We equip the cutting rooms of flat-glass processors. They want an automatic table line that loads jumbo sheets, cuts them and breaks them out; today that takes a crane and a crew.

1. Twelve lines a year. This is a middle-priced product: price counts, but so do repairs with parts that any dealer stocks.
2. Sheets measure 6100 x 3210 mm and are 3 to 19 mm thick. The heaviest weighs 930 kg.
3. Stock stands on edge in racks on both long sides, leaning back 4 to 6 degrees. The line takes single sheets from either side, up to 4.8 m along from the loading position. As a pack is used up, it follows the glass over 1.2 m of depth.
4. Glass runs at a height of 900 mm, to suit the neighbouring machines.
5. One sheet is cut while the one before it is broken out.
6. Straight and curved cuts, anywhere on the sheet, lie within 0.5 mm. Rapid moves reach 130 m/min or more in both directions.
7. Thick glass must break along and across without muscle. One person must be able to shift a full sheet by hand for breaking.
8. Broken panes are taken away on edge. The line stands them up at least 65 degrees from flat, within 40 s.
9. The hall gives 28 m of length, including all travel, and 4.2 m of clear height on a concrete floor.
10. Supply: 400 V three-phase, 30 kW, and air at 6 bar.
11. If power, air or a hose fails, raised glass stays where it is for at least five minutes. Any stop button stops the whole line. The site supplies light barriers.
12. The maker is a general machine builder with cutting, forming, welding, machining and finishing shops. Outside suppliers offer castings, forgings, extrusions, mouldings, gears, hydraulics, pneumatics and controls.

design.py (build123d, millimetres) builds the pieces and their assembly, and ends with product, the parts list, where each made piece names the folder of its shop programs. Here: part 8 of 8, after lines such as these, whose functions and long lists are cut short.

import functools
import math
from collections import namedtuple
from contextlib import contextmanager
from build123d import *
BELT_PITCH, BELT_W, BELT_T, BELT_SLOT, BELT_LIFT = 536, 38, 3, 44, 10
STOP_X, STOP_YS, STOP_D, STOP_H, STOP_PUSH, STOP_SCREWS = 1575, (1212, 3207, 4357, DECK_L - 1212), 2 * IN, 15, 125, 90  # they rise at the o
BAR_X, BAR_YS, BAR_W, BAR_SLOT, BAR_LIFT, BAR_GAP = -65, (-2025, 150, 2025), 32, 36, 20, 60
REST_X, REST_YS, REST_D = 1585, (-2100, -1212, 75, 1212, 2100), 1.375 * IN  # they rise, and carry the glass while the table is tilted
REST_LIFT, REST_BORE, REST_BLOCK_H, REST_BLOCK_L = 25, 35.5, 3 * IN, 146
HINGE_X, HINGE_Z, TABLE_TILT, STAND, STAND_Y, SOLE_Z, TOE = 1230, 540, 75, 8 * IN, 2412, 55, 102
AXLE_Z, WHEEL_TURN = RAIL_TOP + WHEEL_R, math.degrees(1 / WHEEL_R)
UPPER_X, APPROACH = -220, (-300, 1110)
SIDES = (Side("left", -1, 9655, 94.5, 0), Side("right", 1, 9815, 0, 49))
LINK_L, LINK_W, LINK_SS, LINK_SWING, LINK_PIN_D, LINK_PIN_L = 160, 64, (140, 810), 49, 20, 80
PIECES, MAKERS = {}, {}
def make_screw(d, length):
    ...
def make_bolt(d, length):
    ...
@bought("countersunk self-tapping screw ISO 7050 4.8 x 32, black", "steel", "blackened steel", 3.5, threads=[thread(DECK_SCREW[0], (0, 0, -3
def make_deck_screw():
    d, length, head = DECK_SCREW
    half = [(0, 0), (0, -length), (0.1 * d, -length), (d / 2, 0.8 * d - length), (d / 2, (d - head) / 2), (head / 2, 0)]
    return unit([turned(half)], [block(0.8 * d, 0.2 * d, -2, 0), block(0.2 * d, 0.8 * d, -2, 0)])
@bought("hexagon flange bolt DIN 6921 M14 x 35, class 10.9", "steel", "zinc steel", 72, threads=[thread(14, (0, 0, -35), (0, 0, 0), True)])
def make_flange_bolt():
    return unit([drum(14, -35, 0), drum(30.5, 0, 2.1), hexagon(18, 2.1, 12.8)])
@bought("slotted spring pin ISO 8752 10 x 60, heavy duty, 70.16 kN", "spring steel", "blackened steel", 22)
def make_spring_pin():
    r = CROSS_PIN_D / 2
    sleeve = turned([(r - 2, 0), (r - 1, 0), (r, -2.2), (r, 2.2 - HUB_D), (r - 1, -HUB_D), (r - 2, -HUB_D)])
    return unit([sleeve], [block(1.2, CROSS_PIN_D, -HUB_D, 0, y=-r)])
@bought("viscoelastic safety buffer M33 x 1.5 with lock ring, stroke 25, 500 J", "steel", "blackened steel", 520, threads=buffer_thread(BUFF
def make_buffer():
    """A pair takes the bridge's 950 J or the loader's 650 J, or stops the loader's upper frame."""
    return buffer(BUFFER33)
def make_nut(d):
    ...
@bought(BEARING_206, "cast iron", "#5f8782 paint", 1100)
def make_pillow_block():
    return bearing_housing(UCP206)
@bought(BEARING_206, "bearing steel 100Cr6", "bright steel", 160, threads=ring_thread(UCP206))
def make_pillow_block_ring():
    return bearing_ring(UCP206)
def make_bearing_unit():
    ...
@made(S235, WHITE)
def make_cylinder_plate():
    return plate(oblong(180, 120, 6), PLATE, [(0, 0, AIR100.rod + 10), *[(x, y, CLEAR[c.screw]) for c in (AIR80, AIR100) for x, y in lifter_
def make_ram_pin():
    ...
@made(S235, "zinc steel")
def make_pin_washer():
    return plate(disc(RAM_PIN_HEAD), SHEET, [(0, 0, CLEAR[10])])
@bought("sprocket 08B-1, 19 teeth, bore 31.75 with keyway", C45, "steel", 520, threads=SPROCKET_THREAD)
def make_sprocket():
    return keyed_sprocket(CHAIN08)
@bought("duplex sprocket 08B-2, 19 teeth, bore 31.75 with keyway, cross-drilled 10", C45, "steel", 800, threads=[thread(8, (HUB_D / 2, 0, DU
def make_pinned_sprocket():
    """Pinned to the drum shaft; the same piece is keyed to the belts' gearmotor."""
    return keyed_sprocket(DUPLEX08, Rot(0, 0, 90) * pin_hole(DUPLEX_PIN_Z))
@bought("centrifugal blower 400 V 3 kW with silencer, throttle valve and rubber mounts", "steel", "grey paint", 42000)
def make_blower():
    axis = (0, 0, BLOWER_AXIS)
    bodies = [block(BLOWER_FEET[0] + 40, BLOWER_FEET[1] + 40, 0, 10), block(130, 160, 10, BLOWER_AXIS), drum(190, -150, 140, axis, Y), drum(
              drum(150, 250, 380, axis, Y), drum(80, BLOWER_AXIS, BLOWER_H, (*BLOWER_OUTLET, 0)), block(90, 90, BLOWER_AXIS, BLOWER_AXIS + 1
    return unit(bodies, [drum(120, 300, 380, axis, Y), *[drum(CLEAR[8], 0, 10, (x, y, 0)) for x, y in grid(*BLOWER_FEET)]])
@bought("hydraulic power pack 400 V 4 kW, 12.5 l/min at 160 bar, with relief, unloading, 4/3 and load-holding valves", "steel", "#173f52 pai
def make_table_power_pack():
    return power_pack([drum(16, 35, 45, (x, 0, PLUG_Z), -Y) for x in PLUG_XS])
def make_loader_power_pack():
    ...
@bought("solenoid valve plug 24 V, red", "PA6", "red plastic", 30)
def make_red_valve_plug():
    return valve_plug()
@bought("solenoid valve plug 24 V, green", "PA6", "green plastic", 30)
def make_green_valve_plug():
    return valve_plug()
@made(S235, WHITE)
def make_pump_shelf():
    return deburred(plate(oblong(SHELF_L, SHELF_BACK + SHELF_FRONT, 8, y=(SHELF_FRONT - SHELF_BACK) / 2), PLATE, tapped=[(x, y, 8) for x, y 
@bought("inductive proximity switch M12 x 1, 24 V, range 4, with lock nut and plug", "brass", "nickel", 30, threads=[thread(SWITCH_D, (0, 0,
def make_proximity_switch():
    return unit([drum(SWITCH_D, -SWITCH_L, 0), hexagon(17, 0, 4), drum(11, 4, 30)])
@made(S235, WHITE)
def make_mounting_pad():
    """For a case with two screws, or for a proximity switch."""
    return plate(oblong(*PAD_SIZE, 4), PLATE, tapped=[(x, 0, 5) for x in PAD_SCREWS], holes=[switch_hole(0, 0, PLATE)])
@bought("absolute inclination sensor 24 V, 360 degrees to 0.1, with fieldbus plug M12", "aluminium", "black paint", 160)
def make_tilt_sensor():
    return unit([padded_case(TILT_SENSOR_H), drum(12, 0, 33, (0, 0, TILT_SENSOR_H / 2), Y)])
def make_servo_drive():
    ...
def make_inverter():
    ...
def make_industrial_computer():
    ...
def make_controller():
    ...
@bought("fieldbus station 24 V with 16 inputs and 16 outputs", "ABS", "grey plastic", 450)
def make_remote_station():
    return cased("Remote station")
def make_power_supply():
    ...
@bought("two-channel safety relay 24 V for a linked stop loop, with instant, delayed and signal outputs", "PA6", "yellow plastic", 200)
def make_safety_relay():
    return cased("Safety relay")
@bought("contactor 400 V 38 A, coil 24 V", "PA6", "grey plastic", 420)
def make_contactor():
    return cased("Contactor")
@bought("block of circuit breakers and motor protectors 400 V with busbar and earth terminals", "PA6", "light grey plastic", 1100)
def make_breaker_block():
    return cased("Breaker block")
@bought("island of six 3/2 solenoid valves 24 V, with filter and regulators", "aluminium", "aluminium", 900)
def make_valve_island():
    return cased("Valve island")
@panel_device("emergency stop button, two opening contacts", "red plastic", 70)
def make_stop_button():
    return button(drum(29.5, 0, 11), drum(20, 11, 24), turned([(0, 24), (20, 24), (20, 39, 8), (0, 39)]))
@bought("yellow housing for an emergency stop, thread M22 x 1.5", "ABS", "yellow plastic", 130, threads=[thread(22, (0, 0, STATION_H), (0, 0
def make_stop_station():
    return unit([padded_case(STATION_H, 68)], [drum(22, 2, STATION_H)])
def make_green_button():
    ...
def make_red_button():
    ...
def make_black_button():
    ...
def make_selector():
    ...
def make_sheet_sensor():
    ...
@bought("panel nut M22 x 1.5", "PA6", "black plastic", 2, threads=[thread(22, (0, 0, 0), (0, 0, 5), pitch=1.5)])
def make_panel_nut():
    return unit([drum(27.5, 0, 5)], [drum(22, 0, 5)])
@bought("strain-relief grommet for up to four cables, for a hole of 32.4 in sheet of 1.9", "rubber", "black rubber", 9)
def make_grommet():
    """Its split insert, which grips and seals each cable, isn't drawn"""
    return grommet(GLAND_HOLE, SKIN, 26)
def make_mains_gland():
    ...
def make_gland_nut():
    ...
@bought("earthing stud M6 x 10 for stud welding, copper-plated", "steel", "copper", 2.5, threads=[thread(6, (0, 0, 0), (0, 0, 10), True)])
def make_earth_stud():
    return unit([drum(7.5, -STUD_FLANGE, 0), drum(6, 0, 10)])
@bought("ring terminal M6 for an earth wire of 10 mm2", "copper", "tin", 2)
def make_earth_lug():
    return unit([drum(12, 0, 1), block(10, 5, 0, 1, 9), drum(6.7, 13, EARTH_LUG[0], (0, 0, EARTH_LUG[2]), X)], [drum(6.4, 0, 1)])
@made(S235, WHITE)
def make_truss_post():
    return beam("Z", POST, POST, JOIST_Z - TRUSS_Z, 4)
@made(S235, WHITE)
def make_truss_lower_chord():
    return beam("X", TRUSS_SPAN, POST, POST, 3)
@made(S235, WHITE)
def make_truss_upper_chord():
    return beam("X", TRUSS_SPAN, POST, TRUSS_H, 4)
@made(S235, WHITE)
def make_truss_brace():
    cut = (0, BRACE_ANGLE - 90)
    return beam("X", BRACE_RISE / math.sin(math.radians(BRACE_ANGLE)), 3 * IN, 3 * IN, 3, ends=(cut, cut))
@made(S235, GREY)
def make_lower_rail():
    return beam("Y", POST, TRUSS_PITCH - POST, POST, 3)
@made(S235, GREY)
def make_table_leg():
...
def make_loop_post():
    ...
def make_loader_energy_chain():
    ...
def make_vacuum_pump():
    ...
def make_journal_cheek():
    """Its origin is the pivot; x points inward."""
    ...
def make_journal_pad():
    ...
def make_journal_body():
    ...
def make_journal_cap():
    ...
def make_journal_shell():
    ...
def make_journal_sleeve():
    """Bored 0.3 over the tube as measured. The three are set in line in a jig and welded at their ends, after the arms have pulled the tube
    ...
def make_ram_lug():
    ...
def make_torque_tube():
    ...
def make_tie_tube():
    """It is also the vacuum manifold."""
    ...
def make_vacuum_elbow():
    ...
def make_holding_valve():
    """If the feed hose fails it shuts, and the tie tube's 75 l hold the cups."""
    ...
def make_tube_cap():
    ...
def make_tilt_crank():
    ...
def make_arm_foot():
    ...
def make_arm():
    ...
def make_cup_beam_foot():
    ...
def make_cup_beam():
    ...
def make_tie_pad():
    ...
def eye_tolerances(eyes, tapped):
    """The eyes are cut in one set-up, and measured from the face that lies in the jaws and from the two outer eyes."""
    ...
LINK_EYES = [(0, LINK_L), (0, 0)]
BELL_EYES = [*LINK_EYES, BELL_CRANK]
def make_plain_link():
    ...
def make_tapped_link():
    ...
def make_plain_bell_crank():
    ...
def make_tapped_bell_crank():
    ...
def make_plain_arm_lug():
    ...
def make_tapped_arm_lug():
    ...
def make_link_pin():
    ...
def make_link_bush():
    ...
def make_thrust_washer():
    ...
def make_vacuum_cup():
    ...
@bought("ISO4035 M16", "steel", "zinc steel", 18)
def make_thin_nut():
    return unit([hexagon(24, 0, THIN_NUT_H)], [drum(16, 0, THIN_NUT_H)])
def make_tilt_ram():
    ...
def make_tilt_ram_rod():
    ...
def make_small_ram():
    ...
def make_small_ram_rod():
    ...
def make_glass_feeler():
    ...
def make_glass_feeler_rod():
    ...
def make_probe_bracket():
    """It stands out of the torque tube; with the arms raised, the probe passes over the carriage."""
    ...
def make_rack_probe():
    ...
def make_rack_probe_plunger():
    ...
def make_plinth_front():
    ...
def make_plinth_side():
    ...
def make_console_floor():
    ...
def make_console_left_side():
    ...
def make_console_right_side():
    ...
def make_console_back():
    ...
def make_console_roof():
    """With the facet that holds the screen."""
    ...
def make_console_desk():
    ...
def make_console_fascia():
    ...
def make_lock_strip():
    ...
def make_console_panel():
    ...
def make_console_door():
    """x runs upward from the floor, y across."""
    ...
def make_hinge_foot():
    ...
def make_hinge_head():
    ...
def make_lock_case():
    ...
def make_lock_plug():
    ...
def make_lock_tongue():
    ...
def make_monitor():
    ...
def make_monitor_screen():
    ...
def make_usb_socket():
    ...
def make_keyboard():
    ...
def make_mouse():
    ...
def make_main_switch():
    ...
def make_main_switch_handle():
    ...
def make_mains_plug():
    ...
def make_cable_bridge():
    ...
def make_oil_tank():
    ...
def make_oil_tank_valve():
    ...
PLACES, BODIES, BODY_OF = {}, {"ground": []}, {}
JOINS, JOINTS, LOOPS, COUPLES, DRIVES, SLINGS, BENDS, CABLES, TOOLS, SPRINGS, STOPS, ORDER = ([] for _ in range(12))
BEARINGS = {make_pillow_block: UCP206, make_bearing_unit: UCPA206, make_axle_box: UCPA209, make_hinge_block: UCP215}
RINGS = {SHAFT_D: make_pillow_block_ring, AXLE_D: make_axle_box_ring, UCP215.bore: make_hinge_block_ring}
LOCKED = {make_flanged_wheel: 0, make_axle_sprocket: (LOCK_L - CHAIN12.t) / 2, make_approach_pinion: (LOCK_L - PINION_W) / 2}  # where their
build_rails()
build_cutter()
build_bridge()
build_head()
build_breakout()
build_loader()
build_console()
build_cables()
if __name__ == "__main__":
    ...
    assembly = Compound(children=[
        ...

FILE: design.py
        *[place * make_left_cross_bar() for place in PLACES["Left cross bar"]],  # Left cross bar
        *[place * make_right_cross_bar() for place in PLACES["Right cross bar"]],  # Right cross bar
        *[place * make_rod_sleeve() for place in PLACES["Rod sleeve"]],  # Rod sleeve
        *[place * make_long_carrier() for place in PLACES["Long carrier"]],  # Long carrier
        *[place * make_screw(12, 80) for place in PLACES["Screw M12x80"]],  # Screw M12x80
        *[place * make_long_bar() for place in PLACES["Long bar"]],  # Long bar
        *[place * make_left_row_1_board() for place in PLACES["Left row 1 board"]],  # Left row 1 board
        *[place * make_left_row_2_board() for place in PLACES["Left row 2 board"]],  # Left row 2 board
        *[place * make_left_row_4_board() for place in PLACES["Left row 4 board"]],  # Left row 4 board
        *[place * make_right_row_1_board() for place in PLACES["Right row 1 board"]],  # Right row 1 board
        *[place * make_right_row_2_board() for place in PLACES["Right row 2 board"]],  # Right row 2 board
        *[place * make_right_row_4_board() for place in PLACES["Right row 4 board"]],  # Right row 4 board
        *[place * make_left_row_1_felt() for place in PLACES["Left row 1 felt"]],  # Left row 1 felt
        *[place * make_left_row_2_felt() for place in PLACES["Left row 2 felt"]],  # Left row 2 felt
        *[place * make_left_row_4_felt() for place in PLACES["Left row 4 felt"]],  # Left row 4 felt
        *[place * make_right_row_1_felt() for place in PLACES["Right row 1 felt"]],  # Right row 1 felt
        *[place * make_right_row_2_felt() for place in PLACES["Right row 2 felt"]],  # Right row 2 felt
        *[place * make_right_row_4_felt() for place in PLACES["Right row 4 felt"]],  # Right row 4 felt
        *[place * make_side_rim() for place in PLACES["Side rim"]],  # Side rim
        *[place * make_end_rim() for place in PLACES["End rim"]],  # End rim
        *[place * make_sheet_sensor() for place in PLACES["Sheet sensor"]],  # Sheet sensor
        *[place * make_near_bogie() for place in PLACES["Near bogie"]],  # Near bogie
        *[place * make_carriage_beam() for place in PLACES["Carriage beam"]],  # Carriage beam
        *[place * make_far_bogie() for place in PLACES["Far bogie"]],  # Far bogie
        *[place * make_bogie_end() for place in PLACES["Bogie end"]],  # Bogie end
        *[place * make_bogie_rib() for place in PLACES["Bogie rib"]],  # Bogie rib
        *[place * make_cross_track() for place in PLACES["Cross track"]],  # Cross track
        *[place * make_axle_packer() for place in PLACES["Axle packer"]],  # Axle packer
        *[place * make_loop_tray() for place in PLACES["Loop tray"]],  # Loop tray
        *[place * make_travel_motor_plate() for place in PLACES["Travel motor plate"]],  # Travel motor plate
        *[place * make_travel_axle() for place in PLACES["Travel axle"]],  # Travel axle
        *[place * make_axle_box() for place in PLACES["Axle box"]],  # Axle box
        *[place * make_axle_box_ring() for place in PLACES["Axle box ring"]],  # Axle box ring
        *[place * make_locking_assembly() for place in PLACES["Locking assembly"]],  # Locking assembly
        *[place * make_flanged_wheel() for place in PLACES["Flanged wheel"]],  # Flanged wheel
        *[place * make_screw(14, 60) for place in PLACES["Screw M14x60"]],  # Screw M14x60
        *[place * make_axle_sprocket() for place in PLACES["Axle sprocket"]],  # Axle sprocket
        *[place * make_travel_gearmotor() for place in PLACES["Travel gearmotor"]],  # Travel gearmotor
        *[place * make_travel_gearmotor_shaft() for place in PLACES["Travel gearmotor shaft"]],  # Travel gearmotor shaft
        *[place * make_travel_sprocket() for place in PLACES["Travel sprocket"]],  # Travel sprocket
        *[place * make_travel_chain() for place in PLACES["Travel chain"]],  # Travel chain
        *[place * make_cable_reel() for place in PLACES["Cable reel"]],  # Cable reel
        *[place * make_nut(8) for place in PLACES["Nut M8"]],  # Nut M8
        *[place * make_travel_sensor() for place in PLACES["Travel sensor"]],  # Travel sensor
        *[place * make_approach_rack() for place in PLACES["Approach rack"]],  # Approach rack
        *[place * make_upper_end_tube() for place in PLACES["Upper end tube"]],  # Upper end tube
        *[place * make_upper_beam() for place in PLACES["Upper beam"]],  # Upper beam
        *[place * make_cross_member() for place in PLACES["Cross member"]],  # Cross member
        *[place * make_axle_member() for place in PLACES["Axle member"]],  # Axle member
        *[place * make_bearing_upright() for place in PLACES["Bearing upright"]],  # Bearing upright
        *[place * make_deflector_lug() for place in PLACES["Deflector lug"]],  # Deflector lug
        *[place * make_chain_guide() for place in PLACES["Chain guide"]],  # Chain guide
        *[place * make_approach_motor_plate() for place in PLACES["Approach motor plate"]],  # Approach motor plate
        *[place * make_conveyor_motor_plate() for place in PLACES["Conveyor motor plate"]],  # Conveyor motor plate
        *[place * make_jack_lug() for place in PLACES["Jack lug"]],  # Jack lug
        *[place * make_cabinet_panel() for place in PLACES["Cabinet panel"]],  # Cabinet panel
        *[place * make_cabinet_side() for place in PLACES["Cabinet side"]],  # Cabinet side
        *[place * make_cabinet_shell() for place in PLACES["Cabinet shell"]],  # Cabinet shell
        *[place * make_loop_post() for place in PLACES["Loop post"]],  # Loop post
        *[place * make_journal_cheek() for place in PLACES["Journal cheek"]],  # Journal cheek
        *[place * make_journal_pad() for place in PLACES["Journal pad"]],  # Journal pad
        *[place * make_ram_lug() for place in PLACES["Ram lug"]],  # Ram lug
        *[place * make_stub_axle() for place in PLACES["Stub axle"]],  # Stub axle
        *[place * make_approach_shaft() for place in PLACES["Approach shaft"]],  # Approach shaft
        *[place * make_approach_gearmotor() for place in PLACES["Approach gearmotor"]],  # Approach gearmotor
        *[place * make_approach_gearmotor_output() for place in PLACES["Approach gearmotor output"]],  # Approach gearmotor output
        *[place * make_approach_pinion() for place in PLACES["Approach pinion"]],  # Approach pinion
        *[place * make_loader_power_pack() for place in PLACES["Loader power pack"]],  # Loader power pack
        *[place * make_vacuum_pump() for place in PLACES["Vacuum pump"]],  # Vacuum pump
        *[place * make_inverter() for place in PLACES["Inverter"]],  # Inverter
        *[place * make_power_supply() for place in PLACES["Power supply"]],  # Power supply
        *[place * make_cabinet_lid() for place in PLACES["Cabinet lid"]],  # Cabinet lid
        *[place * make_loader_energy_chain() for place in PLACES["Loader energy chain"]],  # Loader energy chain
        *[place * make_chain_deflector() for place in PLACES["Chain deflector"]],  # Chain deflector
        *[place * make_deflector_pin() for place in PLACES["Deflector pin"]],  # Deflector pin
        *[place * make_conveyor_shaft() for place in PLACES["Conveyor shaft"]],  # Conveyor shaft
        *[place * make_bearing_unit() for place in PLACES["Bearing unit"]],  # Bearing unit
        *[place * make_conveyor_wheel() for place in PLACES["Conveyor wheel"]],  # Conveyor wheel
        *[place * make_conveyor_gearmotor() for place in PLACES["Conveyor gearmotor"]],  # Conveyor gearmotor
        *[place * make_conveyor_gearmotor_shaft() for place in PLACES["Conveyor gearmotor shaft"]],  # Conveyor gearmotor shaft
        *[place * make_conveyor_chain() for place in PLACES["Conveyor chain"]],  # Conveyor chain
        *[place * make_bolt(8, 60) for place in PLACES["Bolt M8x60"]],  # Bolt M8x60
        *[place * make_torque_tube() for place in PLACES["Torque tube"]],  # Torque tube
        *[place * make_journal_sleeve() for place in PLACES["Journal sleeve"]],  # Journal sleeve
        *[place * make_tilt_crank() for place in PLACES["Tilt crank"]],  # Tilt crank
        *[place * make_tube_cap() for place in PLACES["Tube cap"]],  # Tube cap
        *[place * make_arm_foot() for place in PLACES["Arm foot"]],  # Arm foot
        *[place * make_arm() for place in PLACES["Arm"]],  # Arm
        *[place * make_plain_arm_lug() for place in PLACES["Plain arm lug"]],  # Plain arm lug
        *[place * make_tapped_arm_lug() for place in PLACES["Tapped arm lug"]],  # Tapped arm lug
        *[place * make_link_bush() for place in PLACES["Link bush"]],  # Link bush
        *[place * make_journal_shell() for place in PLACES["Journal shell"]],  # Journal shell
        *[place * make_journal_body() for place in PLACES["Journal body"]],  # Journal body
        *[place * make_journal_cap() for place in PLACES["Journal cap"]],  # Journal cap
        *[place * make_tie_tube() for place in PLACES["Tie tube"]],  # Tie tube
        *[place * make_cup_beam_foot() for place in PLACES["Cup beam foot"]],  # Cup beam foot
        *[place * make_cup_beam() for place in PLACES["Cup beam"]],  # Cup beam
        *[place * make_tie_pad() for place in PLACES["Tie pad"]],  # Tie pad
        *[place * make_vacuum_elbow() for place in PLACES["Vacuum elbow"]],  # Vacuum elbow
        *[place * make_holding_valve() for place in PLACES["Holding valve"]],  # Holding valve
        *[place * make_vacuum_cup() for place in PLACES["Vacuum cup"]],  # Vacuum cup
        *[place * make_glass_feeler() for place in PLACES["Glass feeler"]],  # Glass feeler
        *[place * make_glass_feeler_rod() for place in PLACES["Glass feeler rod"]],  # Glass feeler rod
        *[place * make_plain_link() for place in PLACES["Plain link"]],  # Plain link
        *[place * make_tapped_link() for place in PLACES["Tapped link"]],  # Tapped link
        *[place * make_thrust_washer() for place in PLACES["Thrust washer"]],  # Thrust washer
        *[place * make_link_pin() for place in PLACES["Link pin"]],  # Link pin
        *[place * make_plain_bell_crank() for place in PLACES["Plain bell crank"]],  # Plain bell crank
        *[place * make_tapped_bell_crank() for place in PLACES["Tapped bell crank"]],  # Tapped bell crank
        *[place * make_small_ram() for place in PLACES["Small ram"]],  # Small ram
        *[place * make_small_ram_rod() for place in PLACES["Small ram rod"]],  # Small ram rod
        *[place * make_screw(14, 140) for place in PLACES["Screw M14x140"]],  # Screw M14x140
        *[place * make_tilt_ram() for place in PLACES["Tilt ram"]],  # Tilt ram
        *[place * make_tilt_ram_rod() for place in PLACES["Tilt ram rod"]],  # Tilt ram rod
        *[place * make_ram_pin() for place in PLACES["Ram pin"]],  # Ram pin
        *[place * make_probe_bracket() for place in PLACES["Probe bracket"]],  # Probe bracket
        *[place * make_rack_probe() for place in PLACES["Rack probe"]],  # Rack probe
        *[place * make_rack_probe_plunger() for place in PLACES["Rack probe plunger"]],  # Rack probe plunger
        *[place * make_plinth_front() for place in PLACES["Plinth front"]],  # Plinth front
        *[place * make_plinth_side() for place in PLACES["Plinth side"]],  # Plinth side
        *[place * make_console_floor() for place in PLACES["Console floor"]],  # Console floor
        *[place * make_console_back() for place in PLACES["Console back"]],  # Console back
        *[place * make_console_roof() for place in PLACES["Console roof"]],  # Console roof
        *[place * make_console_left_side() for place in PLACES["Console left side"]],  # Console left side
        *[place * make_console_right_side() for place in PLACES["Console right side"]],  # Console right side
        *[place * make_console_panel() for place in PLACES["Console panel"]],  # Console panel
        *[place * make_console_desk() for place in PLACES["Console desk"]],  # Console desk
        *[place * make_console_fascia() for place in PLACES["Console fascia"]],  # Console fascia
        *[place * make_lock_strip() for place in PLACES["Lock strip"]],  # Lock strip
        *[place * make_monitor() for place in PLACES["Monitor"]],  # Monitor
        *[place * make_monitor_screen() for place in PLACES["Monitor screen"]],  # Monitor screen
        *[place * make_main_switch() for place in PLACES["Main switch"]],  # Main switch
        *[place * make_main_switch_handle() for place in PLACES["Main switch handle"]],  # Main switch handle
        *[place * make_black_button() for place in PLACES["Black button"]],  # Black button
        *[place * make_green_button() for place in PLACES["Green button"]],  # Green button
        *[place * make_red_button() for place in PLACES["Red button"]],  # Red button
        *[place * make_selector() for place in PLACES["Selector"]],  # Selector
        *[place * make_usb_socket() for place in PLACES["Usb socket"]],  # Usb socket
        *[place * make_servo_drive() for place in PLACES["Servo drive"]],  # Servo drive
        *[place * make_industrial_computer() for place in PLACES["Industrial computer"]],  # Industrial computer
        *[place * make_controller() for place in PLACES["Controller"]],  # Controller
        *[place * make_mains_gland() for place in PLACES["Mains gland"]],  # Mains gland
        *[place * make_gland_nut() for place in PLACES["Gland nut"]],  # Gland nut
        *[place * make_console_door() for place in PLACES["Console door"]],  # Console door
        *[place * make_lock_case() for place in PLACES["Lock case"]],  # Lock case
        *[place * make_lock_plug() for place in PLACES["Lock plug"]],  # Lock plug
        *[place * make_lock_tongue() for place in PLACES["Lock tongue"]],  # Lock tongue
        *[place * make_hinge_foot() for place in PLACES["Hinge foot"]],  # Hinge foot
        *[place * make_hinge_head() for place in PLACES["Hinge head"]],  # Hinge head
        *[place * make_keyboard() for place in PLACES["Keyboard"]],  # Keyboard
        *[place * make_mouse() for place in PLACES["Mouse"]],  # Mouse
        *[place * make_mains_plug() for place in PLACES["Mains plug"]],  # Mains plug
        *[place * make_cable_bridge() for place in PLACES["Cable bridge"]],  # Cable bridge
        *[place * make_oil_tank() for place in PLACES["Oil tank"]],  # Oil tank
        *[place * make_oil_tank_valve() for place in PLACES["Oil tank valve"]],  # Oil tank valve
    ])
    def rolled(travel, approach):
        """The loader's place, with the turns of the wheels that only roll along."""
        return {"travel": travel, "approach": approach, "idle axle": round(-travel * WHEEL_TURN), **dict.fromkeys(("near stub axle", "far stub axle"), round(approach * WHEEL_TURN))}

    stops, pushers, bars, rests = ([f"{name} {k + 1}" for k in range(len(places))] for name, places in (("sheet stop", STOP_YS), ("stop push", STOP_YS), ("cross bar", BAR_YS), ("sheet rest", REST_YS)))
    product = {
        "name": "Jumbo glass cutting line with two-sided loader and tilting breakout table",
        "yearly": 12,

        "pieces": {name: PIECES[name] for name in PLACES},
        "bodies": BODIES, "joins": JOINS, "joints": JOINTS, "loops": LOOPS, "couples": COUPLES, "drives": DRIVES, "tools": TOOLS, "springs": SPRINGS, "stops": STOPS,
        "slings": SLINGS,  # the three energy chains: hinged plastic links that roll along
        "bends": BENDS,  # the lift rails raise the table's belts by 6.5
        # Rails
        #   400 V 3~ 63 A in 16 mm2: mains plug, main switch, the console's breakers; from there 25 A each to the loader (over the cable reel) and, over contactor 4, to the breakout box
        #   earth: a core of each power cable, and a stud of its own on console, door, scoring table, breakout box and loader cabinet
        #   24 V 10 A: the console's supply, for computer, monitor, controller, safety relay, valves, head circuit and, in the fieldbus cable, the breakout box
        #   24 V 10 A: the loader's supply, for its fieldbus station, safety relay, valves, brakes, sensors and feelers
        #   air 6 bar from the works' main; oil 160 bar from the two power packs; vacuum -80 kPa from the loader's pump
        #   cutting oil 2 bar: tank, hose 4 through both energy chains, the head's oiler and its valve, swivel, hollow spindle, wheel
        # Motor, brake, encoder or sensor: driver or input; cable
        #   bridge servo 3 kW, 18 A peak, and encoder: servo drive 1; hybrid cable 14 along the tray
        #   head servo 1.5 kW and encoder: servo drive 2; hybrid cable 12 through both energy chains and the bridge's beam
        #   steering servo 0.4 kW and encoder: servo drive 3; hybrid cable 10, the same way
        #   tool valve, its regulator's set point (4 to 20 mA), oil valve, edge sensor, the head's end switch: head circuit, from the controller; cable 8 of seven cores, the same way
        #   bridge end switches: controller; cable 5 through the bridge's energy chain
        #   belt motor 2.2 kW: the console's inverter; cable 12.  Scoring table's blower 3 kW: contactor 1, which the controller opens for scoring; cable 10
        #   belt lift, sheet stops and their pushers: the console's valve island; hoses 8 and 6.  The stops' four switches in series: controller; cable 5
        #   travel motor 2.2 kW with brake and encoder: loader inverter 1; hybrid cable 14 through the loader's energy chain.  Travel sensor and end switch: its fieldbus station; cables 5
        #   approach motor 0.75 kW with brake and encoder: loader inverter 2; hybrid cable 12.  Conveyor motor 1.5 kW: loader inverter 3; cable 10
        #   loader's power pack 4 kW and vacuum pump 1.5 kW: its contactors; cables 12 and 10.  Their valves, the holding valves, feelers and probe: its fieldbus station; cables 6 and 5
        #   tilt sensors on each side's arm and link, whose difference gives the cups' lift: the loader's fieldbus station; cables 5
        #   breakout power pack 4 kW and two blowers 3 kW: the box's contactors; cables 12 and 10.  Bars and rests: its valve island
        #   the pack's valves, the sheet sensors, tilt sensor, level switch and the rests' five switches in series: the box's fieldbus station; cables 6 and 5
        # Stop circuit
        #   seven stop buttons (console 2, loader 2, breakout table 3) open three safety relays, which a two-channel loop joins (cables 6), so any button stops the whole line
        #   they take the torque off all servo drives and inverters, the 24 V off the oil and air valves, and open two contactors in series ahead of each power pack
        #   the load-holding valves then keep arms and table where they are, the rests rise, the tool lifts, and the vacuum pump runs on
        # The table tilts only while a button on the console is held and all rests are up. The light barriers round the loader and the bridge are the site's, and are wired to the safety relays.
        # The tees, plugs and push-in fittings on bought units aren't drawn
        "cables": CABLES,
        "order": ORDER,  # belts and roller chains are laid on open, and then spliced, clamped or closed with a link: "threaded"
        "beside": ["Oil tank-1", "Oil tank valve-1", "Cable bridge-1"],
        "show": [
            {"move": {**rolled(1500, -60), "left tilt": 3, "left cup lift": 0}, "seconds": 0.8},  # to the rack, and the cups onto a sheet
            {"move": {**rolled(0, -UPPER_X), "left tilt": -SIDES[0].tilt, "left cup lift": 0, **dict.fromkeys(stops, -REST_LIFT), **dict.fromkeys(pushers, STOP_PUSH)}, "seconds": 1.4},  # lay it flat, in line with the table
            {"move": {"left tilt": -SIDES[0].tilt, "left cup lift": -LINK_SWING, "belt lift": BELT_LIFT}, "seconds": 0.4},
            {"move": {"conveyor": 720, "belts": 750}, "seconds": 0.5, "steady": True},
            {"move": {"belt lift": 0, **dict.fromkeys(stops, 0), "bridge": -1100, "head": 600, "steering": 90}, "seconds": 0.4},
            {"move": {**dict.fromkeys(pushers, 0), "tool": -30}, "seconds": 0.3},  # square the sheet
            {"move": {"head": -2300}, "seconds": 0.8},  # score across
            {"move": {"head": -900, "steering": 180}, "seconds": 0.4},
            {"move": {"bridge": 2300}, "seconds": 0.9},  # and along
            {"move": {"tool": 0, **dict.fromkeys(bars, BAR_LIFT)}, "seconds": 0.3},  # break out
            {"move": {**dict.fromkeys(bars, 0), "long bar": BAR_LIFT}, "seconds": 0.3},
            {"move": {"long bar": 0, **dict.fromkeys(rests, REST_LIFT)}, "seconds": 0.2},
            {"move": {"table tilt": TABLE_TILT, "right tilt": SIDES[0].tilt, "right cup lift": LINK_SWING, "bridge": 0, "head": 0}, "seconds": 1.4},
        ],
        "tolerances": {"Plain link": eye_tolerances(LINK_EYES, False), "Tapped link": eye_tolerances(LINK_EYES, True),
                       "Plain bell crank": eye_tolerances(BELL_EYES, False), "Tapped bell crank": eye_tolerances(BELL_EYES, True)},
        "spec": {"grams": 10_200_000, "volts": 400, "watts": 30000},
    }
